**Kick-off: remote-controlled tracked slope mower**

Road authorities and drainage boards mow banks and ditches where nobody should walk behind a machine. They own their mowers, run them all season and repair them in their own depots. We'll build them a remote-controlled tracked mower, 500 a year, at a works cost of €7,500 or less.

What they need:

- Cutting width 550 mm. Cutting height from 15 to 180 mm, set from the transmitter.
- Work on 45° banks: along, up and down. Travel at 3.5 km/h or more, also uphill, with 1,600 W installed for the track drives.
- Six hours' mowing a day away from the mains. Short stops to replenish are acceptable.
- No larger than 1,050 x 1,050 x 650 mm and no heavier than 170 kg, for the depots' trailers and ramps.
- Tall, wet growth, hidden stones, mud and hose washing. The whole weight, 1,500 N, may come down on one stone under one track.
- A stuck machine is winched out from the front, with 700 N on each side.
- Blades at rest within 5 s of a stop command. A stop control on the machine must halt tracks and blades.
- 24 V electrics, to suit the depots' 3 A chargers.
- A fitter changes blades, tracks and other wearing parts with hand tools. Parts that stones or wear will spoil must come off singly.

We have a general fabrication works with machining, welding, coating and assembly. Our usual suppliers cover castings, forgings, pressings, mouldings, rubber, heat treatment, drives and electronics.

Please come back with a layout, the load cases behind it and an honest list of what it can't do.

The designer's answer:

**What a 45° bank demands**

1. **Load cases.** Climbing takes 1,500 N x sin 45° = 1,060 N, or 530 N per track. At 1.1 m/s that is 1,170 W. The other cases are 1,500 N on one wheel, 700 N at each tow point, and a blade's pull at full speed.

2. **Tracks, not wheels.** Holding on 45° needs a grip coefficient of 1.0, which tyres on wet grass won't give. I choose bought 150 mm rubber tracks with 11 mm treads. Idlers 607 mm apart keep a long footprint, and the sprocket sits high, at 273 mm, away from the mud.

**Power without a mains lead**

3. **Petrol engine with generator.** Six hours at an average 2 kW is 12 kWh. At 150 Wh/kg that is 80 kg of cells, nearly half the mass limit, and too dear for the cost aim. Hydrostatic drive would bring hoses and oil that a depot must keep clean. A 224 cc engine therefore turns the cutter directly and belts a 2,200 W generator. Two 12 V lead-acid batteries hold 300 Wh and only buffer it.

4. **Track drives.** The sprocket's working radius is 94 + 11 = 105 mm, so climbing takes 530 x 0.105 = 56 N m, or 61 N m with 10% rolling resistance. Each 800 W motor gives 2.55 N m x 30 x 0.9 = 69 N m and is rated at 68. A skid turn on the bank adds 1,060 N x 0.607 m / 4 / 0.8 m x 0.105 m = 21 N m, against a 130 N m peak. At that peak the sprocket's key presses on its keyway with 13,000 N / (34 x 2.5 mm) = 153 MPa, which ductile iron bears, with a yield strength of 220 MPa or more. Spring-applied brakes are to hold the machine when power fails; on the bank each needs 56 / 30 = 1.9 N m at its motor, which the supplier must still confirm.

**A frame that is also the motor mount**

5. **Two sheet walls.** A tube frame would need added plates for motors, pivots and covers. A 3.42 mm S355 wall provides all of these in one laser-cut piece. The tow hole's bearing stress is 700 / (14 x 3.42) = 15 MPa. A front channel, a square-tube brace and the electrics box join the walls. Ribs, posts and feet carry the tracks' side load into them; I estimate 130 MPa in the walls in a skid turn, still to be tested.

6. **Wheels.** Each runs on two 6004 bearings on a fixed axle, clamped between the beam's two upright sides. With 1,500 N on one wheel each bearing takes 750 N. M12 rods tension the idlers, which slide back 30 mm in front and 40 mm behind to free the track.

**Lifting the engine with the deck**

7. **Engine on the deck.** An engine fixed to the frame would need a drive that follows 190 mm of deck travel. Mounting it on the deck avoids that, but raises the lifted mass to an estimated 44 kg. Four 275 mm arms and two tie rods keep the deck level. The front arms are joggled 35 mm to pass the rear pivots.

8. **Actuators.** At the top the load's moment is 432 N x 0.275 m = 119 N m. The actuators' lever is 65 mm there, so each pushes 915 N of its rated 1,500 N. At the bottom it is about 750 N on the level, and 432 x 0.275 / 0.056 / 2 = 1,060 N nose down on a 45° bank. The self-locking screws hold the height. Acetal pads guide the deck between the wall ribs, with 1.6 mm clearance a side.

**A cutter that meets stones**

9. **Swinging blades.** A rigid bar passes a stone's blow to the crankshaft; two hinged blades fold back. Each is about 0.26 kg at a radius of 213 mm, so at 3,000 rpm it pulls 0.26 x 0.213 x 314² = 5.5 kN. Its pin's 14.75 mm spigot sees 32 MPa in shear. The blades are stepped 10 mm, so the 8 mm pin heads stay above the cut.

10. **Open front.** Growth enters under five rubber strips, and four skids keep the strips off the blades. Stones wear the skids, so each has a foot of its own, held to the flap's bar by two M6 bolts; welded to the bar, all four would come off together. Clippings leave under a short rear flap.

11. **Stopping.** The engine's 2 N m of drag alone would take 0.075 x 314 / 2 = 12 s. An 8 N m flywheel brake brings that to 2.4 s.

12. **Generator beside the engine.** Stacking them would lift the engine by the generator's 125 mm, and the machine would tip sooner. An XPZ belt in the engine's plinth drives the generator at 3,000 x 100 / 70 = 4,290 rpm, and a jack screw tensions it.

**Leads that follow a moving deck**

13. The rear box holds batteries, controller, relays and fuses. Three leads run to the deck in loops of over 400 mm, between grommets never more than 335 mm apart; the throttle cable has its own slack. The stop button drops the main contactor and the run circuit, so tracks and blades are both braked. There are no hydraulic hoses.

**Making 500 a year**

- Frame, deck, covers, arms: laser-cut sheet, bent where needed. Pressing dies would have only 500 hoods a year to pay for them.
- Idlers, road wheels, sprockets: sand-cast ductile iron, then turned. A pattern costs little, and the sprocket's teeth need only 2° of draft.
- Pins, axles, hub, pulleys: turned. Brace, posts, cross tube: sawn tube.
- Blades: 42CrMo4, cut and bent soft, hardened, then ground.
- Flaps: die-cut belting.
- Bought: engine, generator, gearmotors, actuators, tracks, bearings, batteries, controller, radio, lamps, switches.

**Assembly**

1. Weld each side, join the sides, ream the pivots, coat.
2. Fit wheels, tensioners, gearmotors and sprockets.
3. Fit the electrics, then arms, actuators and tie rods.
4. Build engine, generator and belt on the plinth, then complete the deck and cutter.
5. Raise the deck from below and screw in its four pins.
6. Lever on the tracks, lay the harness, close hood and rear cover.

For service, each blade hangs on one pin in a welded nut, so one spanner frees it. The belt comes out through a hatch below, once the generator's guard is off, the generator is slid forward, and cutter and hub are removed.

**Check against the brief**

- Cutting width 550 mm: met.
- Cutting height: met, 10 to 202 mm. The deck doesn't float, so the lowest cut needs level ground. Below a cut of about 110 mm the pads leave the ribs' straight faces and the arms take the side load; their bending on a 45° bank must still be worked out.
- 45° banks: missed uphill. With the centre of gravity estimated 78 mm behind the road wheels and 257 mm up, it tips at 57° sideways, 55° nose down and 43° nose up (41° at the highest cut). Gearmotors, generator and electrics box all sit towards the rear, which causes this. Before release the rear idlers must move 150 mm back, on longer beams and tracks, and the sprockets about 100 mm up, with the leads beside them rerouted; left where they are, only 11 x 58° / 360° = 1.8 teeth would hold each track. Even if that draws the centre of gravity 20 mm back and 10 mm up, and the raised deck adds 15 mm, (240 + 130) / (257 + 10 + 15) gives 53° nose up at the highest cut. It makes the machine about 980 mm long and 5 kg heavier, and a skid turn loads the walls more. Still to be worked out are the gearmotors' seats, which at the new height cut through the walls' middle rails, and the leads' new way. The model doesn't yet have this change: it still shows the shorter beams and tracks, and the rear idlers, sprockets and leads in their old places. Grip and engine lubrication at 45° are to be tested, and the engine's maker must first state the tilt it allows.
- Speed: met on the level by calculation, 11 x 60 mm x 100 rpm = 3.96 km/h against 3.5. Up a 45° bank it isn't shown: at 159 kg each track takes about 64 N m of the rated 68, on a guessed rolling resistance. Before release that must be measured, and the motors' heating on a long climb worked out.
- 1,600 W and 24 V: met, 2 x 800 W; a capped socket takes the 3 A charger.
- Six hours: to be tested. At full load, and 0.35 kg/kWh, the 1.2 litre tank lasts roughly 40 minutes.
- Size: met, about 920 x 950 x 580 mm, including the lowered deck, throttle lever and lead loop.
- Mass: rated at 140 kg; my piece-by-piece estimate is 154 kg, or 159 kg with the longer beams and tracks. That is only 11 kg below the limit, so the scales must decide, and the 140 kg rating must be corrected to suit.
- Weight on one stone: bearings met by calculation, 750 N each against a static rating of about 5,000 N; beam to be tested.
- Winching: bearing stress at the tow holes met, 15 MPa against a yield strength of 355 MPa; pull to be tested.
- Blade stop: 2.4 s calculated, to be tested. Stop control on the machine: met.
- Growth, mud and washing: to be tested. The tracks reach 200 mm beyond the cut on each side and flatten grass there, so passes must overlap.
- Hand-tool repair: met for blades, belt and tracks; the belt takes longest. Flaps, skids, lamp guards, wear pads, wheels and sprockets unbolt singly. Each lamp guard has feet under the lamp's four nose screws, since a bent guard welded to the hood would spoil the hood too; the lamp must be held while these screws are out.
- €7,500: not costed; purchase prices and works hours must be added up before release. Bent sheet, sand castings, small lead-acid batteries and catalogue drives serve it.

design.py (build123d, millimetres) builds the pieces and their assembly, and ends with product, the parts list, where each made piece names the folder of its shop programs. Its other words: bodies: what moves as one, the first standing still; joins: how the copies of a body hold; joints: a tree, each at 0 in the pose drawn; loops: pins that close a linkage; couples: gears, screws, belts and cables; rolls: how it runs on the floor; cables: drawn only; order: each copy with the way it comes from, and how far; show: about six seconds of the product at work; along: threaded on before the wire is fixed; yearly: how many are made in a year; spec: the ratings, loads, sizes and flows of such a product; drives: what moves each axis. Part 1 of 4:

FILE: design.py
"""Remote-controlled tracked slope mower, 550 mm cut. The nose points to -x; x = 0 is the road wheels' axle."""
from functools import cache
from math import acos, atan2, cos, degrees, hypot, radians, sin, sqrt, tan

from build123d import *


LEFT, RIGHT = SIDES = (-1, 1)
CUT = Mode.SUBTRACT
UP, DOWN, AHEAD, ASTERN = (0, 0, 1), (0, 0, -1), (-1, 0, 0), (1, 0, 0)
BASE = (Align.CENTER, Align.CENTER, Align.MIN)
HANG = (Align.CENTER, Align.CENTER, Align.MAX)

# Stock sheet, and the inside bend radius of each gauge
SKIN_T, BOX_T, DECK_T, FRAME_T, PLATE_T, LEVER_T, HEAVY_T = 1.52, 2.28, 3.04, 3.42, 4.76, 6.35, 9.53
BEND_R = {SKIN_T: 1.5, BOX_T: 2.5, DECK_T: 3.5, FRAME_T: 3.5, PLATE_T: 5, LEVER_T: 10}
CLEAR = {3: 3.4, 4: 4.5, 5: 5.5, 6: 6.6, 8: 9, 10: 11}
NUT_PILOT = {5: 7, 6: 8, 8: 10.5, 12: 14.8}  # the sheet's hole for a DIN 929 weld nut
PITCH = {3: 0.5, 4: 0.7, 5: 0.8, 6: 1, 8: 1.25, 10: 1.5, 12: 1.75}

# Body
WALL_Y, TOP_Z, NOSE_X, TAIL_X = 312, 550, -389, 504
INSIDE_Y = WALL_Y - FRAME_T
CROWN_X, HOOD_SLOPE, NOSE_R, HOOD_END_X, HOOD_LOW_Z = -67, 18, 40, -16, 280
BROW_Z = TOP_Z - (CROWN_X - NOSE_X) * tan(radians(HOOD_SLOPE))
BOX_X, FLOOR_Z, SHOULDER_X, SHOULDER_Z, TAIL_LOW_Z, CHIN_Z, WALL_LOW_Z = 349, 270, 429, 488, 252, 268, 125
TOP_FLANGE_W, TOP_LIP_H, SEAM = 30, 17, 0.2
MID_RAIL_Z = (431, 461)
HOOD_SCREWS = [(-377, 323), (-377, 387), (-313, 452), (-185, 495), (-59, 537)]
COVER_SCREWS = [(424, 538), (493, 481), (492, 366)]
LID_SCREW_X, LID_SCREW_Y = 362, (-285, -100, 100, 285)
TOW_HOLE, SPARE_HOLE = (-343, 275), (144, 536)
VENT, VENT_W, VENT_PITCH = (414, 385), 92, 82.5
SOCKET, SOCKET_PITCH, ISOLATOR = (403, 485), 40, (456, 464)
STOP_Y, STOP_DOWN_SLOPE = 50, 38
TIE_X = (-25, 180)
LEAD_CLIPS, LEAD_CLIP_W, LEAD_CLIP_H = [(-225, 453, HOOD_SLOPE), (-363, 420, 90)], 16, 5.5  # inside each wall: x, z and the lamp lead's slope
TAB_W, TAB_PLAY, COVER_PLAY = 18, 0.2, 0.4
RIB_W, RIB_X, RIB_LEAD = 20, (-148, 148, 293), (14, 20)  # the lead-in at a rib's foot: across, high
BRACE_W, BRACE_WALL, BRACE_R, BRACE_X, BRACE_Z, BRACE_DRAIN, FOOT_X = 30, 3, 6, 345, 215, 8, 240
CROWN_FLANGE_H, HOOD_REST, HOOD_REST_X, LID_FLANGE_W = 24, (26, 12), -47, 24
MEMBER_X, MEMBER_Z, MEMBER_TAB_X = (-386, -318), 290, -343
FLOOR_TAB_X = 424
LOUVRE_STARTS, LOUVRE_COUNT, LOUVRE_PITCH, LOUVRE_W, LOUVRE_Y = (35, 161), 8, 13, 7, (25, 67, 249)
LAMP_Y, LAMP_Z, LAMP_W, LAMP_H, LAMP_OUT, LAMP_IN = 183, 353, 134, 72, 19, 16
LAMP_SCREWS, LAMP_STUD_PITCH = (165, 41), 90

# Running gear
TRACK_Y, TRACK_W, TRACK_LINKS, BAND_T, TREAD_H, CORD_DEPTH = 400, 150, 32, 12, 11, 11
IDLER_R, ROAD_R, RIM_W, HUB_D, HUB_L = 77, 64, 22, 54, 64
AXLE_Z, ROAD_Z = BAND_T + TREAD_H + IDLER_R, BAND_T + TREAD_H + ROAD_R
FRONT_X, REAR_X = -289, 318
SPROCKET, TEETH, ROOT_R, TIP_R, TOOTH_W, TOOTH_ANGLE = (213, 273), 11, 94, 107, 16, -95
SPROCKET_HUB = (-38, 9)  # the hub's faces from the track's centre
BEAM_HALF_W, BEAM_TOP, BEAM_L, BEAM_H, BEAM_TOP_L = 42, 35, 694, 64, 616
BEAM_IN = BEAM_HALF_W - FRAME_T
AXLE_SLOT_X, AXLE_SLOT_L, AXLE_SLOT_W, WHEEL_SLOT_W = 286, 92, 18, 38
GUSSET_PITCH, GUSSET_FOOT, LUG_X, ROD_OUT, ROD_L = 154, 44, 210, 19, 120
BLOCK_LEG, BLOCK_T, BLOCK_L, BLOCK_HOLE = 30, 5, 34, 19.5
BEARING_ID, BEARING_OD, BEARING_W, BEARING_GAP = 20, 42, 12, 32  # 6004
CIRCLIP_D, CIRCLIP_T, CIRCLIP_GROOVE = 44.5, 1.75, 1.85  # DIN 472
BEARING_END, BEARING_SEAT_D, WHEEL_BORE_D = BEARING_GAP / 2 + BEARING_W, BEARING_OD - 0.02, 38  # the seat is N7
SHIM = (BEARING_ID, 26, 0.5)  # none to two a side fit a wheel to its welded fork
MOTOR_UP, MOTOR_R, GEAR_NOSE, GEAR_RATIO, OUTPUT_D = 72, 54, 44, 30, 20
MOTOR_EARS = [(-49, 16), (49, 16), (-33, -41), (33, -41)]

# Deck lift
PIVOT_X, PIVOT_Z, ARM_SPAN = -279, 303, 285
LINK_PIN, TUBE_PIN, ACTUATOR_PIN = (-1, 67), (-32, 105), (-93, 360)
ARM_L, ARM_DROP, JOGGLE, JOGGLE_X, JOGGLE_ANGLE = 275, 3, 35, 95, 25
RAISE, LOWER = 10.9, 33.5  # degrees from the drawn pose to the actuators' ends, at a cut of 202 and of 10
RAIL_Y, RAIL_Z, RAIL_H, RAIL_END, RAIL_TAB_PITCH = 272, 324, 50, 33, 194
BOSS_D, BOSS_L, BOSS_BEVEL, BUSH_OD, BUSH_FLANGE, PIN_D, END_PLAY = 24, 44, 2.5, 16, 1, 14, 0.2
LEVER_Y = WALL_Y + BUSH_FLANGE + END_PLAY
ARM_Y = WALL_Y - BOSS_L - BUSH_FLANGE - END_PLAY - LEVER_T / 2
ACTUATOR_Y, ACTUATOR_ROD_D, EYE_W, EYE_LUG_Y = 296.5, 19, 23, 284.5
TUBE_D, TUBE_WALL, TUBE_L, TUBE_PLAY, COLLAR_L, COLLAR_SCREW_Z = 22, 3, 648, 0.5, 20, 14  # drawn tube to EN 10305-1
CLEVIS_W, CLEVIS_L, TIE_ROD_IN, SPACER_L = 16, 48, 14, 7
LINK_HOLE, LINK_SHOULDER, LINK_THREAD_L = 8.1, 65, 11
PIN_HEAD_D, PIN_HEAD_T, PIN_THREAD_L, PIN_KNURL_D = 22, 2.5, 22, 14.5
FRONT_PIN_L = LEVER_Y + LEVER_T - ARM_Y - LEVER_T / 2
REAR_PIN_L = LEVER_Y - ARM_Y - LEVER_T / 2
DECK_PIN_L, DECK_PIN_THREAD_L, BLADE_PIN_L = LEVER_T + 0.5, 11, PLATE_T + 0.4
EYE_PIN_L, CLEVIS_PIN_L = WALL_Y - EYE_LUG_Y + PLATE_T + 0.8, CLEVIS_W + 0.3

# Deck, in its own frame: z = 0 is its top, the cutter's axis is its origin
DECK_Z, DECK_W, DECK_X, LIP_H, SKIRT_H = 205, 568, (-334, 308), 32, 60
FLAP_T, FLAP_TOP, FLAP_DROP, FLAP_BOLT_Z, FLAP_PITCH, FLAP_BOLTS, FLAP_STRIP_W, FLAP_SLIT = 4, 8, 124, -18.5, 65, 9, 108, 1
SKID_Y, SKID_GAP = [(k - 1.5) * FLAP_PITCH for k in range(4)], 7  # between the flap's bolts, and so far from the blades
SKID_FOOT_W, SKID_BOLT_PITCH = 48, 32
WEAR_PAD, WEAR_PAD_Z, WEAR_SCREW_PITCH = (60, 48, 3), -32, 46
WEAR_PAD_X = [x + 8.5 for x in RIB_X[:2]]  # where the ribs pass as the deck swings
TAILPIPE_AT, TAILPIPE_D, TAILPIPE_WALL, TAILPIPE_Z, TAILPIPE_SCREW_Z, TAILPIPE_HOLE = (-165, 105), 25, 1.5, (-12, 74), 64, 32
PLINTH_X, PLINTH_Y, PLINTH_H, PLINTH_FOOT_Y = (-125, 300), 108, 36, 142
PLINTH_BOLTS = [(x, s * 129) for x in (-95, 60, 215) for s in SIDES]
ENGINE_PCD, ENGINE_PILOT, CRANK_D = 203, 88, 25  # the engine's three-bolt flange
CUT_D, BLADE_Z, BLADE_PIVOT, BLADE_W, BEVEL = 550, -55, 150, 44, 30
BLADE_STEP, BLADE_STEP_X, BLADE_STEP_ANGLE, BLADE_BEND_R = 10, 28, 18, 12
EDGE_X, EDGE_Y, WING_X, WING_L, WING_ANGLE = 64, -30, (70, 114), 21, 20
BLADE_PIN_D, BLADE_PIN_HEAD, BLADE_PIN_SEAT_L, BLADE_PIN_SINK_D, BLADE_PIN_THREAD_L = 20, (30, 8), 5.5, 16, 16  # the head: across flats, high
CARRIER_Z, HUB_BOLT_R, HUB_SPIGOT = BLADE_Z + BLADE_STEP + BLADE_PIN_L, 34, 38
CARRIER_TOP = CARRIER_Z + HEAVY_T
GENERATOR_X, GENERATOR_PCD, GENERATOR_SHAFT, GENERATOR_BOLTS = 227, 80, 17, (72, 160)
BELT_SLACKEN, BELT_TAKE_UP = 15, 9  # the generator's way ahead and astern
JACK_LUG_X, JACK_TAB_X, JACK_W, JACK_Z, JACK_L = 126, 152, 30, 16, 45  # the screw that tensions the belt
HATCH_X, HATCH_W, HATCH_LAP, BELT_COVER_W = (-62, 266), 124, 13, 184  # the belt comes out through the deck
BELT_COVER_BOLTS = [(x, s * 78) for x in (20, 185) for s in SIDES]
BELT_Z, PULLEY_W, PULLEY_BOSS, ENGINE_PULLEY_D, GENERATOR_PULLEY_D = 17, 16, 4, 104, 74
GROOVE_W, GROOVE_DEPTH, BELT_H = 9.7, 11, 8  # ISO 4183 section SPZ
GROOVE_ANGLE = {ENGINE_PULLEY_D: 38, GENERATOR_PULLEY_D: 34}  # ISO 4183: the smaller angle up to a datum diameter of 80
PULLEY_LOW, PULLEY_TOP = BELT_Z - PULLEY_W / 2, BELT_Z + PULLEY_W / 2 + PULLEY_BOSS
GUARD_GROMMET = (208, 42)
GUARD_BEVEL = 16  # two half bends at each top edge let the deep hood clear the brake's ram
GUARD_X, GUARD_TOP, GUARD_SCREW_X, GUARD_SCREW_Z = (137, 310), 240, (155, 245), 18

# Rear box: places on its front wall are (y, z), on its floor (x, y)
BOX_IN_X = BOX_X + BOX_T
BATTERY, BATTERY_X, POST, TRAY_H, STRAP_Y = (98, 151, 95), 432, (32, 58, 5), 16, 170
STRAP_W, FOAM_T, FOAM_FITTED, STUD_L = 30, 5, 3.5, 12
CONTROLLER_SCREWS, CONTROLLER_Z = (230, 110), 467
BOARD, BOARD_HOLES, BOARD_AT, BOARD_T, STANDOFF_L = (96, 72), (88, 64), [(182, 484), (182, 404)], 1.6, 10
CONNECTORS = {"supply": (-26, -26), "load 1": (12, -26), "load 2": (24, -26), "signal": (-30, 29)}
RECEIVER_AT, FUSE_BLOCK_AT, BATTERY_FUSES_AT, UNIT_PITCH = (-180, 480), (-180, 420), (-205, 335), 70
FUSE_BLOCK, FUSE_BLOCK_STUDS = (56, 60, 28), [(-16, -18), (16, -18), (16, 18)]
BATTERY_FUSES, BATTERY_FUSE_STUDS, POLE_H = (56, 56, 20), [(15, 15), (-15, 15), (15, -15)], 10
RECEIVER, CONTACTOR_AT, CONTACTOR, CONTACTOR_STUDS = (52, 30, 16), (450, -240), (54, 48, 58), [(13, 0), (-13, 0)]
REGULATOR_AT, REGULATOR, REGULATOR_PITCH = (428, 227), (100, 90, 26), 116
REGULATOR_STUDS, PHASE_TERMINAL = [(x, -34) for x in (-40, -20, 0)], (30, -34)
FAN_T, DRAINS, DRAIN_D, LID_SEAL_L = 25, [(465, s * 298) for s in SIDES], 6, 40
GROMMETS, GROMMET_HOLE = [(-278, 492), (278, 492), (256, 415)], 40
# The leads that a grommet's skin is pierced for, as (across, up, diameter)
SIDE_LEADS = {"motor": (-4, -8, 14), "actuator": (9, 1, 10), "lamp": (1, 12, 6), "aerial": (-10, 7, 2)}
DECK_LEADS = {"generator": (-4, -7, 16), "starter": (-3, 10, 10), "engine": (10, 3, 6)}
PLUG_D, POWER_PLUG_D, PLUG_IN, PLUG_L = 12, 26, 10, 24
THROTTLE, THROTTLE_SCREW_X, THROTTLE_SCREW_Z, THROTTLE_LEAN = (86, 500), (18, 56), 524, 8


# ---------------------------------------------------------------- drawing helpers
def polar(r, angle, centre=(0, 0)):
    return centre[0] + r * cos(radians(angle)), centre[1] + r * sin(radians(angle))


def turned(corners, angle):
    """The corners turned anticlockwise about the origin; their radii stay."""
    return [(*polar(hypot(u, v), degrees(atan2(v, u)) + angle), *r) for u, v, *r in corners]


def at(origin, z_dir=UP, x_dir=None):
    """A place whose own z points along z_dir."""
    return Location(Plane(origin, x_dir=x_dir or ((0, 1, 0) if abs(z_dir[0]) > 0.5 else ASTERN), z_dir=z_dir))


def across(x, y, z, way):
    return at((x, y, z), (0, way, 0))


def outline(corners, plane=Plane.XY):
    """A face through corners (u, v) or (u, v, radius)."""
    points, stops = [Vector(c[0], c[1]) for c in corners], []
    for i, corner in enumerate(corners):
        p = points[i]
        a, b = (points[i - 1] - p).normalized(), (points[(i + 1) % len(points)] - p).normalized()
        if len(corner) > 2 and corner[2]:
            half = acos(a.dot(b)) / 2
            reach = corner[2] / tan(half)
            stops.append((p + a * reach, p + (a + b).normalized() * corner[2] * (1 / sin(half) - 1), p + b * reach))
        else:
            stops.append((p,))
    edges = []
    for stop, following in zip(stops, stops[1:] + stops[:1]):
        if len(stop) == 3:
            edges.append(Edge.make_three_point_arc(*stop))
        if (following[0] - stop[-1]).length > 1e-6:
            edges.append(Edge.make_line(stop[-1], following[0]))
    face = Face(Wire(edges))
    return plane * (face if face.normal_at().Z > 0 else -face)


def shifted(points, by, closed=False):
    """The polyline moved sideways, to its left."""
    out = []
    for i, p in enumerate(points):
        legs = [(points[k - 1], points[k % len(points)]) for k in (i, i + 1) if closed or 0 < k < len(points)]
        normals = [Vector(a[1] - b[1], b[0] - a[0]).normalized() for a, b in legs]
        mitre = (normals[0] + normals[-1]) * (by / (1 + normals[0].dot(normals[-1])))
        out.append((p[0] + mitre.X, p[1] + mitre.Y))
    return out


def strip(path, t, plane=Plane.XY):
    """The section of a bent sheet: the metal lies left of the path; a third number is a bend's inside radius."""
    near, far = [], []
    for i, (p, q) in enumerate(zip(path, shifted(path, t))):
        radii = (0, 0)
        if 0 < i < len(path) - 1:
            a, b, r = path[i - 1], path[i + 1], p[2] if len(p) > 2 else BEND_R[t]
            radii = (r + t, r) if (p[0] - a[0]) * (b[1] - p[1]) > (p[1] - a[1]) * (b[0] - p[0]) else (r, r + t)
        near.append((p[0], p[1], radii[0]))
        far.append((*q, radii[1]))
    return outline(near + far[::-1], plane)


def flange(edge, start, end, t, shape, relief=True):
    """Folds a square flange off the sheet being built. On the plane `edge`, x is the fold's outer corner line,
    y runs into the sheet and z up the flange; the fold goes from start to end, and shape is the flange in x and z."""
    knee = BEND_R[t] + t
    extrude(outline([(start, -1), (end, -1), (end, knee), (start, knee)], edge), t, mode=CUT)
    if relief:
        for x in (start - t / 2, end + t / 2):
            extrude(outline([(x - t / 2, -1), (x + t / 2, -1), (x + t / 2, knee + t, t / 2), (x - t / 2, knee + t, t / 2)], edge), t, mode=CUT)
    section = Plane(edge.from_local_coords((start, 0, 0)), edge.y_dir, edge.x_dir)
    extrude(strip([(0, knee), (0, 0), (knee, 0)], t, section), end - start)
    extrude(outline(shape, Plane(edge.origin, edge.x_dir, -edge.y_dir)), -t)


def plain_flange(start, end, t, height, r=4):
    return [(start, BEND_R[t] + t), (end, BEND_R[t] + t), (end, height, r), (start, height, r)]


def spin(profile, mode=Mode.ADD):
    """Revolves corners (radius, z) about the z axis of the piece being built."""
    revolve(outline(profile, Plane.XZ), Axis.Z, mode=mode)


def bores(places, d, depth, mode=CUT):
    """Holes, or with Mode.ADD bosses, that go down each place's z."""
    with Locations(*places):
        Cylinder(d / 2, depth, align=HANG, mode=mode)


def block(x, y, z, r=0, mode=Mode.ADD):
    """A box between the pairs x, y and z, with its upright corners rounded."""
    extrude(outline([(x[0], y[0], r), (x[1], y[0], r), (x[1], y[1], r), (x[0], y[1], r)], Plane.XY.offset(z[0])), z[1] - z[0], mode=mode)


def hexagon(flats, z=0):
    return outline([polar(flats / sqrt(3), 60 * k) for k in range(6)], Plane.XY.offset(z))


def grid(pitches, centre=(0, 0)):
    return [(centre[0] + i * pitches[0] / 2, centre[1] + j * pitches[1] / 2) for i in SIDES for j in SIDES]


def loop(wheels):
    """The way of a band anticlockwise round wheels (u, v, radius): for each, the angles at which it arrives and leaves."""
    leave = []
    for a, b in zip(wheels, wheels[1:] + wheels[:1]):
        leave.append(degrees(atan2(b[1] - a[1], b[0] - a[0]) - acos((a[2] - b[2]) / hypot(b[0] - a[0], b[1] - a[1]))))
    return [(leave[i - 1], leave[i - 1] + (leave[i] - leave[i - 1]) % 360) for i in range(len(wheels))]


def on_wheel(wheel, angle):
    """The plane across a band where it lies on a wheel: x points outward, y across, z against its way."""
    return Plane((*polar(wheel[2], angle, wheel), 0), (*polar(1, angle), 0), (*polar(1, angle - 90), 0))


def band(wheels, section):
    """Sweeps a section (outward, across) round the wheels."""
    wraps = loop(wheels)
    for i, (wheel, (arrive, leave)) in enumerate(zip(wheels, wraps)):
        revolve(outline(section, on_wheel(wheel, arrive)), Axis((wheel[0], wheel[1], 0), UP), leave - arrive)
        start, end = on_wheel(wheel, leave), on_wheel(wheels[(i + 1) % len(wheels)], leave)
        extrude(outline(section, start), -(end.origin - start.origin).length)


# Places that follow from the sizes
PIVOTS = [(PIVOT_X, PIVOT_Z), (PIVOT_X + ARM_SPAN, PIVOT_Z)]
LINK_X, LINK_Z = PIVOT_X + LINK_PIN[0], PIVOT_Z + LINK_PIN[1]
TUBE_X, TUBE_Z = PIVOT_X + TUBE_PIN[0], PIVOT_Z + TUBE_PIN[1]
ARM_TIP = turned([(ARM_L, -ARM_DROP)], -RAISE)[0]
HANG_X, HANG_Z = [x + ARM_TIP[0] for x, z in PIVOTS], PIVOT_Z + ARM_TIP[1]
HANG_Y = [ARM_Y - JOGGLE, ARM_Y]
ACTUATOR_L = hypot(LINK_X - ACTUATOR_PIN[0], LINK_Z - ACTUATOR_PIN[1])
RAIL_X = PIVOT_X + ARM_SPAN / 2
TAIL_SLOPE = degrees(atan2(TOP_Z - SHOULDER_Z, TAIL_X - SHOULDER_X))
TAIL_DOWN, TAIL_OUT = Vector(cos(radians(TAIL_SLOPE)), 0, -sin(radians(TAIL_SLOPE))), Vector(sin(radians(TAIL_SLOPE)), 0, cos(radians(TAIL_SLOPE)))
STOP_AT = Vector(SHOULDER_X, STOP_Y, TOP_Z) + TAIL_DOWN * STOP_DOWN_SLOPE
HOOD_DOWN, HOOD_OUT = Vector(-cos(radians(HOOD_SLOPE)), 0, -sin(radians(HOOD_SLOPE))), Vector(-sin(radians(HOOD_SLOPE)), 0, cos(radians(HOOD_SLOPE)))
SKIN_Y = INSIDE_Y - COVER_PLAY
RIB_Z = (AXLE_Z + BEAM_TOP - FRAME_T, RAIL_Z - FRAME_T)
ENGINE_BOLTS = [polar(ENGINE_PCD / 2, a) for a in (60, 180, 300)]
GENERATOR_SCREWS = [polar(GENERATOR_PCD / 2, 45 + 90 * k) for k in range(4)]
FLAP_Y = [(k - FLAP_BOLTS // 2) * FLAP_PITCH for k in range(FLAP_BOLTS)]
SKID_BOLT_Y = [y + s * SKID_BOLT_PITCH / 2 for y in SKID_Y for s in SIDES]
SKID_FOOT_X = DECK_X[0] + DECK_T + FLAP_T + LEVER_T  # the front flap bar's rear face
LAMP_SCREW_AT = [p for s in SIDES for p in grid(LAMP_SCREWS, (s * LAMP_Y, LAMP_Z))]
CONTROLLER_SCREW_AT = grid(CONTROLLER_SCREWS, (0, CONTROLLER_Z))
STANDOFF_AT = [p for centre in BOARD_AT for p in grid(BOARD_HOLES, centre)]
WALL_SCREW_AT = [(y + s * UNIT_PITCH / 2, z) for y, z in (RECEIVER_AT, FUSE_BLOCK_AT, BATTERY_FUSES_AT) for s in SIDES]
FLOOR_SCREW_AT = [(x + s * pitch / 2, y) for (x, y), pitch in ((CONTACTOR_AT, UNIT_PITCH), (REGULATOR_AT, REGULATOR_PITCH)) for s in SIDES]
WEAR_SCREW_X = [x + s * WEAR_SCREW_PITCH / 2 for x in WEAR_PAD_X for s in SIDES]
POST_Y, POST_L = INSIDE_Y - BRACE_W / 2, FLOOR_Z - BOX_T - WALL_LOW_Z
SOCKET_SCREWS = [(SOCKET[0] + s * SOCKET_PITCH / 2, SOCKET[1]) for s in SIDES]
VENT_SCREWS = grid((VENT_PITCH, VENT_PITCH), VENT)


# ---------------------------------------------------------------- frame
def make_side_plate(side):
    """The wall from nose to tail, drawn with its outer face on y = 0."""
    low, high = MID_RAIL_Z
    rim = [(NOSE_X, CHIN_Z, 6), (-366, CHIN_Z, 3), (-364, 255, 5), (-326, 255, 5), (-324, CHIN_Z, 3), (-198, CHIN_Z, 38),
           (-198, 200, 42), (-BEAM_TOP_L / 2, 138), (-BEAM_TOP_L / 2, WALL_LOW_Z, 4), (361, WALL_LOW_Z, 8), (361, TAIL_LOW_Z, 45),
           (TAIL_X, TAIL_LOW_Z, 9), (TAIL_X, SHOULDER_Z, 3), (SHOULDER_X, TOP_Z, 3), (CROWN_X, TOP_Z, 11.5), (NOSE_X, BROW_Z, NOSE_R)]
    windows = [[(-172, high, 5), (69, high, 14), (69, 515, 14), (-2, 515, 6)],
               [(-354, 421, 12), (-354, 327, 42), (-86, 327, 2), (-106, 366, 7), (69, 408, 10), (69, low, 10), (-310, low, 40)],
               [(100, high, 12), (343, high, 5), *([(183, 517), (183, 528, 2), (100, 528, 2)] if side == LEFT else [(135, 515, 6), (100, 515, 14)])],
               [(100, 328, 8), (346, 328, 45), (346, low, 30), (100, low, 8)]]
    tabs = [(RAIL_X + s * RAIL_TAB_PITCH / 2, RAIL_Z - FRAME_T / 2) for s in SIDES] + [(MEMBER_TAB_X, MEMBER_Z - FRAME_T / 2)]
    with BuildPart() as plate:
        with BuildSketch(Plane.XZ):
            add(outline(rim))
            for window in windows:
                add(outline(window), mode=CUT)
            with Locations(SPROCKET):  # the gearmotor's seat
                with Locations((0, MOTOR_UP)):
                    Circle(MOTOR_R + 1.5, mode=CUT)
                with Locations((0, MOTOR_UP / 2)):
                    SlotCenterToCenter(MOTOR_UP, 73, rotation=90, mode=CUT)
                with Locations(*MOTOR_EARS):
                    Circle(CLEAR[8] / 2, mode=CUT)
            with Locations(*tabs):
                Rectangle(TAB_W + TAB_PLAY, FRAME_T + TAB_PLAY, mode=CUT)
            with Locations((FLOOR_TAB_X, FLOOR_Z - BOX_T / 2)):
                Rectangle(TAB_W + TAB_PLAY, BOX_T + TAB_PLAY, mode=CUT)
            with Locations(VENT):
                RectangleRounded(78, 78, 8, mode=CUT)
            holes = [(HOOD_SCREWS + COVER_SCREWS, CLEAR[8]), ([TOW_HOLE], 14), (PIVOTS, BOSS_D + TAB_PLAY), ([ACTUATOR_PIN], 8.3), (VENT_SCREWS, CLEAR[4])]
            for places, d in holes + ([([SOCKET], 25), (SOCKET_SCREWS, 3), ([ISOLATOR], 36.5), ([SPARE_HOLE], 8)] if side == LEFT else []):
                with Locations(*places):
                    Circle(d / 2, mode=CUT)
        extrude(amount=-FRAME_T)
        start, end = HOOD_END_X + FRAME_T, BOX_X - FRAME_T
        flange(Plane((0, 0, TOP_Z), ASTERN, (0, 1, 0)), start, end, FRAME_T, plain_flange(start, end, FRAME_T, TOP_FLANGE_W, 0))
        flange(Plane((0, TOP_FLANGE_W, TOP_Z), ASTERN, DOWN), start, end, FRAME_T, plain_flange(start, end, FRAME_T, TOP_LIP_H, 2), relief=False)
        if side == RIGHT:
            mirror(about=Plane.XZ, mode=Mode.REPLACE)
    return plate.part


def make_left_side_plate():
    return make_side_plate(LEFT)


def make_right_side_plate():
    return make_side_plate(RIGHT)  # below its upper windows it is the left one's mirror image without socket and isolator


def beam_side(top):
    """A beam's upright face with its round ends, cut down to `top` where the beam's roof lies."""
    with BuildSketch() as side:
        SlotOverall(BEAM_L, BEAM_H)
        with Locations((0, top)):
            Rectangle(BEAM_TOP_L + 2 * FRAME_T, 20, align=(Align.CENTER, Align.MIN), mode=CUT)
        with GridLocations(2 * AXLE_SLOT_X, 0, 2, 1):
            SlotOverall(AXLE_SLOT_L, AXLE_SLOT_W, mode=CUT)
        with Locations((0, ROAD_Z - AXLE_Z)):
            Circle(10.3 / 2, mode=CUT)
    return side.sketch


def make_track_beam():
    """Roof and outer flange; the origin is on the track's centre at the idlers' height."""
    with BuildPart() as beam:
        extrude(strip([(TRACK_Y - WALL_Y, BEAM_TOP), (-BEAM_HALF_W, BEAM_TOP), (-BEAM_HALF_W, BEAM_TOP - BEND_R[FRAME_T] - FRAME_T)], FRAME_T, Plane.YZ), BEAM_TOP_L / 2, both=True)
        extrude(Plane.XZ.offset(BEAM_IN) * beam_side(BEAM_TOP - BEND_R[FRAME_T] - FRAME_T), FRAME_T)
        with BuildSketch(Plane.XY.offset(BEAM_TOP)):
            SlotOverall(136, WHEEL_SLOT_W)
            with GridLocations(BEAM_TOP_L, 0, 2, 1):
                SlotOverall(248, WHEEL_SLOT_W)
        extrude(amount=-FRAME_T, mode=CUT)
    return beam.part


def make_beam_cheek():
    with BuildPart() as cheek:
        extrude(Plane.XZ * beam_side(BEAM_TOP - FRAME_T), FRAME_T / 2, both=True)
    return cheek.part


def make_gusset():
    with BuildPart() as gusset:
        extrude(outline([(0, 5), (5, 0), (GUSSET_FOOT, 0), (GUSSET_FOOT, 8, 6), (4, 104), (0, 104)], Plane.YZ), PLATE_T / 2, both=True)
    return gusset.part


def make_wall_rib():
    """Stands on edge inside the wall and leads the track beam's moment up it; its foot's slope centres the rising deck."""
    (lead, rise), high = RIB_LEAD, RIB_Z[1] - RIB_Z[0]
    with BuildPart() as rib:
        extrude(outline([(0, 0), (RIB_W - lead, 0), (RIB_W, rise, 10), (RIB_W, high), (0, high)], Plane.YZ), LEVER_T / 2, both=True)
    return rib.part


def square_tube(length):
    with BuildSketch() as section:
        RectangleRounded(BRACE_W, BRACE_W, BRACE_R)
        RectangleRounded(BRACE_W - 2 * BRACE_WALL, BRACE_W - 2 * BRACE_WALL, BRACE_R - BRACE_WALL, mode=CUT)
    extrude(section.sketch, length / 2, both=True)


def make_brace_post():
    """Runs up the wall from its foot to the box's floor, and carries the track's moments there in bending and torsion."""
    with BuildPart() as post:
        square_tube(POST_L)
    return post.part


def make_brace_foot():
    """Lies under the wall's edge and ties the post to the beam's cheek, so that the roof's weld ends unloaded.
    y = 0 is the wall's outer face and y points outward."""
    cheek, rear, inner = TRACK_Y - BEAM_HALF_W - WALL_Y, BRACE_X + BRACE_W / 2 + 1, -FRAME_T - BRACE_W - 3
    with BuildPart() as foot:
        with BuildSketch():
            add(outline([(FOOT_X, cheek), (FOOT_X, -FRAME_T - 4, 4), (FOOT_X + 30, -FRAME_T - 4, 20), (rear - BRACE_W - 5, -22, 10), (rear - BRACE_W - 5, inner, 3),
                         (rear, inner, 3), (rear, cheek - 26, 10), (rear - 26, cheek)]))
            with Locations((BRACE_X, POST_Y - WALL_Y)):
                Circle(BRACE_DRAIN / 2, mode=CUT)
        extrude(amount=LEVER_T / 2, both=True)
    return foot.part


def make_rear_brace():
    """Spans between the posts, higher than the raised deck's skirts."""
    with BuildPart() as brace:
        square_tube(2 * POST_Y - BRACE_W)
        bores([across(0, BRACE_W / 2, 0, 1)], BRACE_DRAIN, BRACE_WALL + 1)
    return brace.part


def make_hood_rest():
    with BuildPart() as rest:  # the hood's crown lies on it while its screws are out
        extrude(outline([(x, z, 2) for x, z in ((-HOOD_REST[0] / 2, 0), (-HOOD_REST[0] / 2, -HOOD_REST[1]), (HOOD_REST[0] / 2, -HOOD_REST[1]), (HOOD_REST[0] / 2, 0))], Plane.XZ),
                LEVER_T / 2, both=True)
    return rest.part


def make_tension_lug():
    with BuildPart() as lug:
        with BuildSketch(Plane.YZ):
            add(outline([(0, -22), (31, -13, 3), (31, 13, 3), (0, 22)]))
            with Locations((ROD_OUT + 10, 0)):
                SlotCenterToCenter(20, 13, mode=CUT)
        extrude(amount=LEVER_T / 2, both=True)
    return lug.part


def make_side_rail():
    """An angle inside the wall that carries both lift pivots; the origin is on the wall's inner face at the rail's top."""
    width = INSIDE_Y - RAIL_Y
    with BuildPart() as rail:
        extrude(strip([(width, -RAIL_H), (width, 0), (0, 0)], FRAME_T, Plane.YZ), ARM_SPAN / 2 + RAIL_END, both=True)
        for s in SIDES:
            x = s * RAIL_TAB_PITCH / 2
            block((x - TAB_W / 2, x + TAB_W / 2), (-FRAME_T, 0), (-FRAME_T, 0))
        bores([across(s * ARM_SPAN / 2, width, PIVOT_Z - RAIL_Z, 1) for s in SIDES], BOSS_D + TAB_PLAY, FRAME_T)
    return rail.part


def make_pivot_boss():
    with BuildPart() as boss:  # the bevel sinks its weld into the wall's outer face
        spin([(BUSH_OD / 2, 0), (BOSS_D / 2 - BOSS_BEVEL, 0), (BOSS_D / 2, BOSS_BEVEL), (BOSS_D / 2, BOSS_L - 0.5), (BOSS_D / 2 - 0.5, BOSS_L), (BUSH_OD / 2, BOSS_L)])
    return boss.part


def make_actuator_lug():
    foot = RAIL_Z - ACTUATOR_PIN[1]
    with BuildPart() as lug:
        with BuildSketch(Plane.XZ):
            add(outline([(8, foot), (62, foot), (-2, 15, 9), (-13, 1, 9)]))
            Circle(8.3 / 2, mode=CUT)
        extrude(amount=PLATE_T / 2, both=True)
    return lug.part


def make_front_member():
    """A channel between the walls, behind the hood's lower edge."""
    (front, rear), depth = MEMBER_X, MEMBER_Z - CHIN_Z + 2
    with BuildPart() as member:
        extrude(strip([(rear, -depth), (rear, 0), (front, 0), (front, -depth)], FRAME_T, Plane.XZ), INSIDE_Y, both=True)
        block((MEMBER_TAB_X - TAB_W / 2, MEMBER_TAB_X + TAB_W / 2), (-WALL_Y, WALL_Y), (-FRAME_T, 0))
    return member.part


def make_box_wall():
    """Front wall and floor of the electrics box; it ties the walls together at the rear."""
    top, rear = TOP_Z - SKIN_T, TAIL_X - SKIN_T - 1
    path = [(BOX_X + LID_FLANGE_W, top), (BOX_X, top), (BOX_X, FLOOR_Z - BOX_T, 8), (rear - BOX_T, FLOOR_Z - BOX_T), (rear - BOX_T, TAIL_LOW_Z + 2)]
    on_wall = lambda places: [at((BOX_X, y, z), AHEAD) for y, z in places]
    with BuildPart() as box:
        extrude(strip(path, BOX_T, Plane.XZ), INSIDE_Y, both=True)
        block((FLOOR_TAB_X - TAB_W / 2, FLOOR_TAB_X + TAB_W / 2), (-WALL_Y, WALL_Y), (FLOOR_Z - BOX_T, FLOOR_Z))
        for places, d in ((GROMMETS, GROMMET_HOLE), (CONTROLLER_SCREW_AT, CLEAR[5]), (STANDOFF_AT, 4.2), (WALL_SCREW_AT, 4)):
            bores(on_wall(places), d, BOX_T)
        bores([(LID_SCREW_X, y, top) for y in LID_SCREW_Y], NUT_PILOT[5], BOX_T)
        bores([(BATTERY_X, s * STRAP_Y, FLOOR_Z) for s in SIDES], 5, BOX_T)
        bores([(x, y, FLOOR_Z) for x, y in DRAINS], DRAIN_D, BOX_T)
        bores([(x, y, FLOOR_Z) for x, y in FLOOR_SCREW_AT], 4, BOX_T)
    return box.part


def make_throttle_pad():
    with BuildPart() as pad:
        with BuildSketch(Plane.XZ):
            RectangleRounded(60, 16, 3)
            with GridLocations(THROTTLE_SCREW_X[1] - THROTTLE_SCREW_X[0], 0, 2, 1):
                Circle(5 / 2, mode=CUT)
        extrude(amount=-LEVER_T)
    return pad.part


# ---------------------------------------------------------------- covers
def make_hood():
    """Nose, slope and crown in one sheet, with four fields of slots and three screw flanges a side; the nose's flanges stand on the front member."""
    t, knee = SKIN_T, BEND_R[SKIN_T] + SKIN_T
    slope = Plane((CROWN_X, 0, TOP_Z), HOOD_DOWN, HOOD_OUT)
    tip, heel, outer = LOUVRE_Y
    with BuildPart() as hood:
        extrude(strip([(HOOD_END_X, TOP_Z), (CROWN_X, TOP_Z, 10), (NOSE_X, BROW_Z, NOSE_R - t), (NOSE_X, HOOD_LOW_Z)], t, Plane.XZ), SKIN_Y)
        with BuildSketch(slope):
            for start, (first, last) in zip(LOUVRE_STARTS, ((heel, tip), (tip, heel))):
                for k in range(LOUVRE_COUNT):
                    u, step = start + k * LOUVRE_PITCH, (last - first) / (LOUVRE_COUNT - 1)
                    inner, skew = first + k * step, step * LOUVRE_W / LOUVRE_PITCH / 2
                    add(outline([(u - LOUVRE_W / 2, inner - skew), (u + LOUVRE_W / 2, inner + skew), (u + LOUVRE_W / 2, outer), (u - LOUVRE_W / 2, outer)]))
        extrude(amount=-t, mode=CUT)
        flange(Plane((NOSE_X, -SKIN_Y, 0), DOWN, ASTERN), -404, -MEMBER_Z, t, plain_flange(-404, -MEMBER_Z, t, 24))
        flange(Plane((CROWN_X, -SKIN_Y, TOP_Z), HOOD_DOWN, -HOOD_OUT), 30, 290, t, plain_flange(30, 290, t, 28))
        flange(Plane((CROWN_X, -SKIN_Y, TOP_Z), AHEAD, DOWN), -40, -8, t, [(-40, knee), (-8, knee), (-8, 4.5), (2, 4.5, 2), (2, CROWN_FLANGE_H, 4), (-40, CROWN_FLANGE_H, 4)])
        bores([across(x, -SKIN_Y, z, -1) for x, z in HOOD_SCREWS], NUT_PILOT[8], t)
        with BuildSketch(Plane.YZ.offset(NOSE_X)):
            with Locations((-LAMP_Y, LAMP_Z)):
                RectangleRounded(LAMP_W + 2, LAMP_H + 2, 11)
                with Locations(*grid(LAMP_SCREWS)):
                    Circle(CLEAR[8] / 2)
        extrude(amount=t, mode=CUT)
        mirror(about=Plane.XZ)
    return hood.part


def make_lamp_guard():
    """A bow tie over a lamp, with feet that the nose screws clamp; z points ahead."""
    wing, half, high = LAMP_SCREWS[0] / 2 + 10, LAMP_W / 2 + 4, LAMP_OUT + 4 - SKIN_T
    with BuildPart() as guard:
        extrude(strip([(-wing, 0), (-half, 0), (-half, high), (half, high), (half, 0), (wing, 0)], SKIN_T, Plane.XZ), 30, both=True)
        with BuildSketch():
            RectangleRounded(2 * wing, 60, 6)
        extrude(amount=2 * high, mode=Mode.INTERSECT)
        bores([(x, y, SKIN_T) for x, y in grid(LAMP_SCREWS)], CLEAR[8], SKIN_T)
        with BuildSketch(Plane.XY.offset(4)):
            for s in SIDES:
                add(outline([(-80, s * 23), (-38, s * 23), (-15, s * 10, 2), (15, s * 10, 2), (38, s * 23), (80, s * 23), (80, s * 31), (-80, s * 31)]))
                add(outline([(s * 80, 19), (s * 39, 19, 2), (s * 18, 7, 1), (s * 18, -7, 1), (s * 39, -19, 2), (s * 80, -19)]))
            with GridLocations(0, 5, 1, 3):
                SlotOverall(27, 2.4)
        extrude(amount=high, mode=CUT)
    return guard.part


def make_lamp_bracket():
    """A shallow hat behind the nose; z points astern."""
    wing, half, deep = LAMP_SCREWS[0] / 2 + 10, LAMP_W / 2 + 2, LAMP_IN - SKIN_T
    with BuildPart() as bracket:
        extrude(strip([(-wing, 0), (-half, 0), (-half, deep), (half, deep), (half, 0), (wing, 0)], SKIN_T, Plane.XZ), 31, both=True)
        bores([(x, y, SKIN_T) for x, y in grid(LAMP_SCREWS)], NUT_PILOT[8], SKIN_T)
        bores([(s * LAMP_STUD_PITCH / 2, 0, LAMP_IN) for s in SIDES], CLEAR[4], SKIN_T)
        bores([(0, 0, LAMP_IN)], PLUG_D + 10, SKIN_T)
    return bracket.part


def make_rear_cover():
    """Lid, slope and back of the electrics box; the back is plain, and its flanges stand on the floor while the screws are out."""
    t, knee = SKIN_T, BEND_R[SKIN_T] + SKIN_T
    ears = [(16, knee), (78, knee), (78, 4.5), (88, 4.5, 4), (100, 16, 5), (92, 25, 5), (2, 25, 5), (-8, 13, 5), (1, 4.5, 3), (16, 4.5)]
    with BuildPart() as cover:
        extrude(strip([(TAIL_X, TAIL_LOW_Z + 2), (TAIL_X, SHOULDER_Z), (SHOULDER_X, TOP_Z), (BOX_X, TOP_Z)], t, Plane.XZ), SKIN_Y)
        flange(Plane((SHOULDER_X, -SKIN_Y, TOP_Z), -TAIL_DOWN, -TAIL_OUT), -78, -16, t, [(-u, *rest) for u, *rest in ears])
        flange(Plane((TAIL_X, -SKIN_Y, 0), UP, AHEAD), FLOOR_Z, 430, t, plain_flange(FLOOR_Z, 430, t, 24))
        bores([across(x, -SKIN_Y, z, -1) for x, z in COVER_SCREWS], NUT_PILOT[8], t)
        mirror(about=Plane.XZ)
        bores([(LID_SCREW_X, y, TOP_Z) for y in LID_SCREW_Y], CLEAR[5], t)
        bores([at(STOP_AT, tuple(TAIL_OUT))], 22.4, t)  # IEC 60947-5-1 mounting hole
    return cover.part


def make_battery_tray():
    half = BATTERY[0] / 2 + FOAM_FITTED + SKIN_T
    with BuildPart() as tray:
        extrude(strip([(-half, TRAY_H), (-half, 0), (half, 0), (half, TRAY_H)], SKIN_T, Plane.XZ), BATTERY[1] - 6, both=True)
    return tray.part


def make_battery_strap():
    half, high, foot = BATTERY[1] + FOAM_FITTED, BATTERY[2] + SKIN_T + FOAM_FITTED, STRAP_Y + 10
    with BuildPart() as strap:
        extrude(strip([(-foot, 0), (-half, 0), (-half, high), (half, high), (half, 0), (foot, 0)], SKIN_T, Plane.YZ), STRAP_W / 2, both=True)
        bores([(0, s * STRAP_Y, SKIN_T) for s in SIDES], CLEAR[5], SKIN_T)
    return strap.part


# ---------------------------------------------------------------- running gear
def wheel_face(radius):
    """The cast face of a wheel from the rim's inner edge to the hub, as corners (radius, z)."""
    return [(radius - 7, RIM_W / 2), (radius - 11, 5.5, 4), (HUB_D / 2 + 3.5, radius / 10, 4), (HUB_D / 2 + 2, 14)]


def make_wheel(radius):
    seat, end = BEARING_SEAT_D / 2, HUB_L / 2
    half = [(radius, RIM_W / 2 - 1.5), (radius - 1.5, RIM_W / 2), *wheel_face(radius), (HUB_D / 2, 14), (HUB_D / 2, end - 1), (HUB_D / 2 - 1, end),
            (seat + 0.5, end), (seat, end - 0.5), (seat, BEARING_GAP / 2), (WHEEL_BORE_D / 2, BEARING_GAP / 2)]
    with BuildPart() as wheel:
        spin(half + [(r, -z, *rest) for r, z, *rest in half[::-1]])
        bores([at((0, 0, s * (BEARING_END + CIRCLIP_GROOVE)), (0, 0, s)) for s in SIDES], CIRCLIP_D, CIRCLIP_GROOVE)
    return wheel.part


def make_idler():
    return make_wheel(IDLER_R)


def make_road_wheel():
    return make_wheel(ROAD_R)


AXLE_L, AXLE_COLLAR_D, AXLE_SEAT_D, AXLE_TAP = 75, 25, BEARING_ID - 0.02, (22, 28)  # thread and hole depth


def make_axle():
    end, seat = AXLE_L / 2, AXLE_SEAT_D / 2
    half = [(AXLE_COLLAR_D / 2, BEARING_GAP / 2), (seat, BEARING_GAP / 2), (seat, end - 1), (seat - 1, end), (5, end), (5, end - AXLE_TAP[0]), (4.25, end - AXLE_TAP[0]), (4.25, end - AXLE_TAP[1]), (0, end - AXLE_TAP[1])]
    with BuildPart() as axle:
        spin(half[::-1] + [(r, -z) for r, z in half])
    return axle.part


def make_sleeve(bore, outside, length, edge=0.5):
    with BuildPart() as sleeve:
        spin([(bore / 2, 0), (outside / 2 - edge, 0), (outside / 2, edge), (outside / 2, length - edge), (outside / 2 - edge, length), (bore / 2, length)])
    return sleeve.part


AXLE_SPACER, LINK_SPACER, COLLAR = (20.5, 27, BEAM_IN - BEARING_END - SHIM[2]), (8.3, 14, SPACER_L), (TUBE_D + TUBE_PLAY, 34, COLLAR_L)  # bore, outside, length


def make_axle_spacer():
    return make_sleeve(*AXLE_SPACER)


def make_slot_ring():
    with BuildPart() as ring:  # centres an axle bolt in the beam's slot
        with BuildSketch():
            Circle((AXLE_SLOT_W - 0.4) / 2)
            Circle(10.3 / 2, mode=CUT)
        extrude(amount=DECK_T)
    return ring.part


def make_tension_block():
    """An angle with its heel on the z axis: the leg along x lies on the beam, the rod is welded to the leg along y."""
    with BuildPart() as angle:
        extrude(outline([(0, 0), (BLOCK_LEG, 0), (BLOCK_LEG, BLOCK_T), (BLOCK_T, BLOCK_T), (BLOCK_T, BLOCK_LEG), (0, BLOCK_LEG)]), BLOCK_L / 2, both=True)
        bores([across(BLOCK_HOLE, BLOCK_T, 0, 1)], 10.5, BLOCK_T)
    return angle.part


WEB_T, SPROCKET_HUB_D, DRAFT = 8, 40, 2


def sprocket_window(grow):
    """One of three kidney windows, lying about the x axis."""
    with BuildSketch() as window:
        Circle(70 + grow)
        Circle(36 - grow, mode=CUT)
        add(outline([(-grow / sin(radians(39)), 0), *[polar(120, s * 39, (-grow / sin(radians(39)), 0)) for s in SIDES]]), mode=Mode.INTERSECT)
        fillet(window.vertices(), 11 + grow)
    return window.sketch


def make_sprocket_casting(hub):
    """Rim, teeth and web as cast, parted on z = 0; hub lists the corners from the web's outer side round to its inner."""
    lean = tan(radians(DRAFT))
    rim = [(76, -WEB_T / 2, 3), (82, -TOOTH_W / 2, 2), (ROOT_R - lean * TOOTH_W / 2, -TOOTH_W / 2), (ROOT_R, 0),
           (ROOT_R - lean * TOOTH_W / 2, TOOTH_W / 2), (82, TOOTH_W / 2, 2), (76, WEB_T / 2, 3)]
    tooth = [(ROOT_R - 5, -12), (TIP_R, -6), (TIP_R, 6), (ROOT_R - 5, 12)]
    with BuildPart() as casting:
        spin(rim + hub)
        for k in range(TEETH):
            for s in SIDES:
                extrude(outline(turned(tooth, k * 360 / TEETH)), TOOTH_W / 2, dir=(0, 0, s), taper=DRAFT)
        for k in range(3):
            for s in SIDES:
                loft([(Pos(0, 0, s * z) * Rot(0, 0, 31 + 120 * k) * sprocket_window(z * lean)).face() for z in (0, WEB_T)], ruled=True, mode=CUT)
    return casting.part


def keyway(shaft_d):
    """DIN 6885: the key's width and height, and how far the hub's keyway reaches from the axis."""
    w, h, hub = {17: (5, 5, 2.3), 20: (6, 6, 2.8), 25: (8, 7, 3.3)}[shaft_d]
    return w, h, shaft_d / 2 + hub


def cut_keyway(shaft_d, low, high):
    w, h, reach = keyway(shaft_d)
    block((0, reach), (-w / 2, w / 2), (low, high), mode=CUT)

def make_sprocket():
    (inner, outer), r, bore = SPROCKET_HUB, SPROCKET_HUB_D / 2, OUTPUT_D / 2
    with BuildPart() as sprocket:
        add(make_sprocket_casting([(19, WEB_T / 2, 2), (18.5, outer), (bore + 0.5, outer), (bore, outer - 0.5), (bore, inner + 0.5), (bore + 0.5, inner),
                                   (r - 1, inner), (r, inner + 1), (r, -16), (r + 2.5, -16), (r + 3, -WEB_T / 2, 4)]))
        cut_keyway(OUTPUT_D, inner, outer)
    return sprocket.part


TRACK_WHEELS = [(FRONT_X, AXLE_Z, IDLER_R), (REAR_X, AXLE_Z, IDLER_R), (*SPROCKET, ROOT_R)]


def track_place(links):
    """The place on the track's inner face so many links past a sprocket hole: x along, y across, z outward."""
    wraps, runs = loop(TRACK_WHEELS), []
    for i, (wheel, (arrive, leave)) in enumerate(zip(TRACK_WHEELS, wraps)):
        runs += [radians(leave - arrive) * (wheel[2] + CORD_DEPTH), (on_wheel(TRACK_WHEELS[(i + 1) % 3], leave).origin - on_wheel(wheel, leave).origin).length]
    meshed = radians((TOOTH_ANGLE + 5 * 360 / TEETH - wraps[2][0]) % 360) * (ROOT_R + CORD_DEPTH)
    way, k = (sum(runs[:4]) + meshed + links * sum(runs) / TRACK_LINKS) % sum(runs), 0
    while way > runs[k]:
        way, k = way - runs[k], k + 1
    wheel, (arrive, leave) = TRACK_WHEELS[k // 2], wraps[k // 2]
    plane = on_wheel(wheel, leave).offset(-way) if k % 2 else on_wheel(wheel, arrive + degrees(way / (wheel[2] + CORD_DEPTH)))
    return Plane(plane.origin, -plane.z_dir, plane.x_dir)


def make_track():
    """Rubber track 150 x 60 x 32, drawn in the xy plane."""
    edge, lug_y = TRACK_W / 2, 25.5
    half = [(0, 40), (5, edge), (BAND_T, edge), (BAND_T, 18), (BAND_T + 3, 14)][::-1]
    crest = [(7, 70), (-4, 70), (-6, 60), (-15, 58), (-15, 48), (-5, 46), (-2, 34), (-2, 17), (6, 17), (7, 25), (13, 27), (13, 35), (7, 39), (4, 53)]
    foot = [(17, 74.5), (-14, 74.5), (-15, 64), (-21, 62), (-21, 44), (-14, 42), (-11, 33), (-11, 12), (14, 12), (15, 21), (20, 23), (20, 39), (15, 43), (13, 53)]
    with BuildPart() as tread:
        loft([outline(foot, Plane.XY.offset(BAND_T - 4)), outline(crest, Plane.XY.offset(BAND_T + TREAD_H))], ruled=True)
        with Locations(*[(0, y, BAND_T + TREAD_H) for y in (22, 31, 42, 51, 65)]):
            Box(40, 1, 1.2, mode=CUT)  # the sipes in its crest
    with BuildPart() as lug:
        spin([(0, 3), (13, 3), (6, -27, 3), (1.5, -27), (1.5, -32), (0, -32)])
    with BuildPart() as rib:  # three run from each lug to the band's edge
        extrude(outline([(39, 1), (41, -1), (edge - 0.5, 3.8), (edge - 0.5, 6), (39, 6)], Plane.YZ), 0.5, both=True)
    with BuildPart() as track:
        band(TRACK_WHEELS, half + [(out, -y) for out, y in half[::-1]])
        bars = [track_place(k + 0.5).location for k in range(TRACK_LINKS)]
        add([bar * Rot(0, 0, turn) * Pos(4, 0, 0) * tread.part for bar in bars for turn in (0, 180)])
        add([bar * Pos(0, s * lug_y, 0) * lug.part for bar in bars for s in SIDES])
        add([bar * Rot(0, 0, turn) * Pos(x, 0, 0) * rib.part for bar in bars for turn in (0, 180) for x in (-8, 0, 8)])
        with Locations(*[track_place(k) for k in range(TRACK_LINKS)]):
            Box(26, 20, 2 * (TIP_R - ROOT_R + 0.4), mode=CUT)  # the teeth's pockets
            for s in SIDES:  # a cross in each pocket's skin lets dirt out
                Box(24, 4, 2 * (BAND_T + 4), rotation=(0, 0, s * 32), mode=CUT)
            with Locations((0, 0, BAND_T + 2)):
                Box(28, 19, 2, align=BASE, mode=CUT)  # the sunk panel round it
        with Locations(*[track_place(k).location * Pos(0, 0, BAND_T - 0.8) for k in range(1, TRACK_LINKS, 8)]):
            Box(1.2, TRACK_W, 5, align=BASE, mode=CUT)  # the mould's seams
        split(bisect_by=Plane.XZ, keep=Keep.BOTTOM)  # the tread flattens on the ground
    return track.part


# ---------------------------------------------------------------- deck lift
LEVER_HEAD = [(10, 42, 40), (9, 75, 12), (-12, 85, 12), (-15, 127, 16), (-54, 119, 16), (-46, 72, 60)]
TUBE_HOLE = TUBE_D + TUBE_PLAY + 0.2


def make_outer_lever():
    with BuildPart() as lever:
        with BuildSketch(Plane.XZ):
            add(outline([(-10, -14, 14), (25, -16, 5), (35, -5, 5), *LEVER_HEAD]))
            for place, d in (((0, 0), PIN_KNURL_D), (LINK_PIN, LINK_HOLE), (TUBE_PIN, TUBE_HOLE), ((-22, 56), 8)):
                with Locations(place):
                    Circle(d / 2, mode=CUT)
        extrude(amount=LEVER_T / 2, both=True)
    return lever.part


def arm_outline(head, holes):
    """A bell crank as it stands with the deck at its highest; the long leg dips under the drive motor."""
    leg = [(-12, -16, 14), (50, -42, 50), (232, -42, 50), (ARM_L + 20, -ARM_DROP - 6, 13), (ARM_L + 6, -ARM_DROP + 19, 13), (222, -18, 40), (56, -2, 30)]
    with BuildSketch() as arm:
        add(outline(leg + turned(head, RAISE)))
        for place, d in [((0, 0), 10.2), ((ARM_L, -ARM_DROP), PIN_D + 0.2), *zip(turned(list(holes), RAISE), holes.values())]:
            with Locations(place):
                Circle(d / 2, mode=CUT)
    return arm.sketch


def make_front_arm(side):
    joggle = [(-90, -LEVER_T / 2), (JOGGLE_X, -LEVER_T / 2), (JOGGLE_X + JOGGLE / tan(radians(JOGGLE_ANGLE)), JOGGLE - LEVER_T / 2), (ARM_L + 30, JOGGLE - LEVER_T / 2)]
    with BuildPart() as arm:
        extrude(strip(joggle, LEVER_T), 140, both=True)  # passes the rear pivot
        extrude(Plane.XZ * arm_outline(LEVER_HEAD, {LINK_PIN: LINK_HOLE, TUBE_PIN: TUBE_HOLE}), 2 * JOGGLE, both=True, mode=Mode.INTERSECT)
        if side == RIGHT:
            mirror(about=Plane.XZ, mode=Mode.REPLACE)
    return arm.part


def make_left_front_arm():
    return make_front_arm(LEFT)


def make_right_front_arm():
    return make_front_arm(RIGHT)


def make_rear_arm():
    with BuildPart() as arm:
        extrude(Plane.XZ * arm_outline([(16, 20, 40), (10, 80, 10), (-12, 80, 10)], {LINK_PIN: 8.3}), LEVER_T / 2, both=True)
    return arm.part


def make_tube_collar():
    with BuildPart() as collar:
        add(make_sleeve(*COLLAR))
        bores([at((COLLAR[1] / 2, 0, COLLAR_SCREW_Z), ASTERN)], 6, 10)  # set screw
    return collar.part


def make_cross_tube():
    with BuildPart() as tube:
        with BuildSketch():
            Circle(TUBE_D / 2)
            Circle(TUBE_D / 2 - TUBE_WALL, mode=CUT)
        extrude(amount=TUBE_L / 2, both=True)
    return tube.part


PIN_SHANK, SOCKET_HEAD_T, PIN_SOCKET, PIN_RELIEF = PIN_D - 0.04, 7, (8, 5), (7.8, 2)  # socket: across flats, depth; relief: diameter, width


def shoulder_pin(length, head_t, thread_l):
    """Flat head on z = 0, a plain shoulder, then an M10 end."""
    head, shank, tip = PIN_HEAD_D / 2, PIN_SHANK / 2, -length - thread_l
    spin([(0, head_t), (head - 0.5, head_t), (head, head_t - 0.5), (head, 0), (shank, 0), (shank, -length + 0.3), (shank - 0.3, -length),
          (5, -length), (5, tip + 1), (4, tip), (0, tip)])


def socket_pin(length, thread_l):
    shoulder_pin(length, SOCKET_HEAD_T, thread_l)
    extrude(hexagon(PIN_SOCKET[0], SOCKET_HEAD_T), -PIN_SOCKET[1], mode=CUT)
    bores([(0, 0, SOCKET_HEAD_T)], PIN_SOCKET[0], PIN_SOCKET[1] + 1)


def make_front_pivot_pin():
    with BuildPart() as pin:
        shoulder_pin(FRONT_PIN_L, PIN_HEAD_T, PIN_THREAD_L)
        bores([(0, 0, 0)], PIN_KNURL_D + 0.05, LEVER_T, Mode.ADD)  # its knurl holds it in the outer lever while the nut is tightened
    return pin.part


def make_rear_pivot_pin():
    with BuildPart() as pin:
        socket_pin(REAR_PIN_L, PIN_THREAD_L)
    return pin.part


def make_deck_pin():
    (d, width), top = PIN_RELIEF, -DECK_PIN_L
    with BuildPart() as pin:  # screws into the deck's lug up to its shoulder: on bare steel, at 20 N m, with medium-strength thread lock
        socket_pin(DECK_PIN_L, DECK_PIN_THREAD_L)
        spin([(d / 2, top), (5, top), (5, top - width), (d / 2, top - width)], CUT)
    return pin.part


CLIP_PIN = (7.95, 13, 2.5, 6, 0.75, 3)  # shank, head, head's height, DIN 6799 groove, its width, what stands beyond the grip


def make_clip_pin(grip):
    d, head, high, groove, width, end = CLIP_PIN
    with BuildPart() as pin:
        spin([(0, high), (head / 2 - 0.5, high), (head / 2, high - 0.5), (head / 2, 0), (d / 2, 0), (d / 2, -grip), (groove / 2, -grip), (groove / 2, -grip - width),
              (d / 2, -grip - width), (d / 2, -grip - end + 0.8), (d / 2 - 0.8, -grip - end), (0, -grip - end)])
    return pin.part


def make_actuator_pin():
    return make_clip_pin(EYE_PIN_L)


def make_clevis_pin():
    return make_clip_pin(CLEVIS_PIN_L)


def make_link_spacer():
    return make_sleeve(*LINK_SPACER)


TIE_ROD_L, TIE_ROD_THREAD = ARM_SPAN - 2 * (CLEVIS_L - TIE_ROD_IN), 28


def make_tie_rod():
    end = TIE_ROD_L / 2
    with BuildPart() as rod:
        spin([(0, -end), (3.2, -end), (4, 0.8 - end), (4, end - 0.8), (3.2, end), (0, end)])
    return rod.part


# ---------------------------------------------------------------- deck and cutter
def make_deck():
    (front, rear), half, t = DECK_X, DECK_W / 2, DECK_T
    knee = BEND_R[t] + t
    with BuildPart() as deck:
        block((front + knee, rear - knee), (knee - half, half - knee), (-t, 0))
        bores([(x, s * (half - knee), 0) for x in (front + knee, rear - knee) for s in SIDES], 2 * t, t)
        for s, x in zip(SIDES, DECK_X):
            a, b = knee + t - half, half - knee - t
            flange(Plane((x, 0, 0), (0, -s, 0), DOWN), a, b, t, [(a, knee), (b, knee), (b, knee + 2), (half - t - SEAM, knee + 2), (half - t - SEAM, LIP_H),
                                                                 (t + SEAM - half, LIP_H), (t + SEAM - half, knee + 2), (a, knee + 2)], relief=False)
            bores([at((x, y, FLAP_BOLT_Z), (s, 0, 0)) for y in FLAP_Y], CLEAR[6], t)
        for s in SIDES:
            x0, x1 = sorted((s * front, s * rear))
            a, b = x0 + knee + t, x1 - knee - t
            flange(Plane((0, s * half, 0), (s, 0, 0), DOWN), a, b, t, [(a, knee), (b, knee), (b, knee + 2), (x1, knee + 2), (x1, SKIRT_H, 12), (x0, SKIRT_H, 12), (x0, knee + 2), (a, knee + 2)], relief=False)
        with BuildSketch():
            with Locations((sum(HATCH_X) / 2, 0)):
                SlotOverall(HATCH_X[1] - HATCH_X[0], HATCH_W)
            with Locations(*BELT_COVER_BOLTS):
                Circle(NUT_PILOT[8] / 2)
            with Locations(TAILPIPE_AT):
                Circle(TAILPIPE_HOLE / 2)
        extrude(amount=-t, mode=CUT)
        bores([(x, y, 0) for x, y in PLINTH_BOLTS], CLEAR[8], t)
        bores([across(x, s * half, WEAR_PAD_Z, s) for s in SIDES for x in WEAR_SCREW_X], 4, t)
    return deck.part
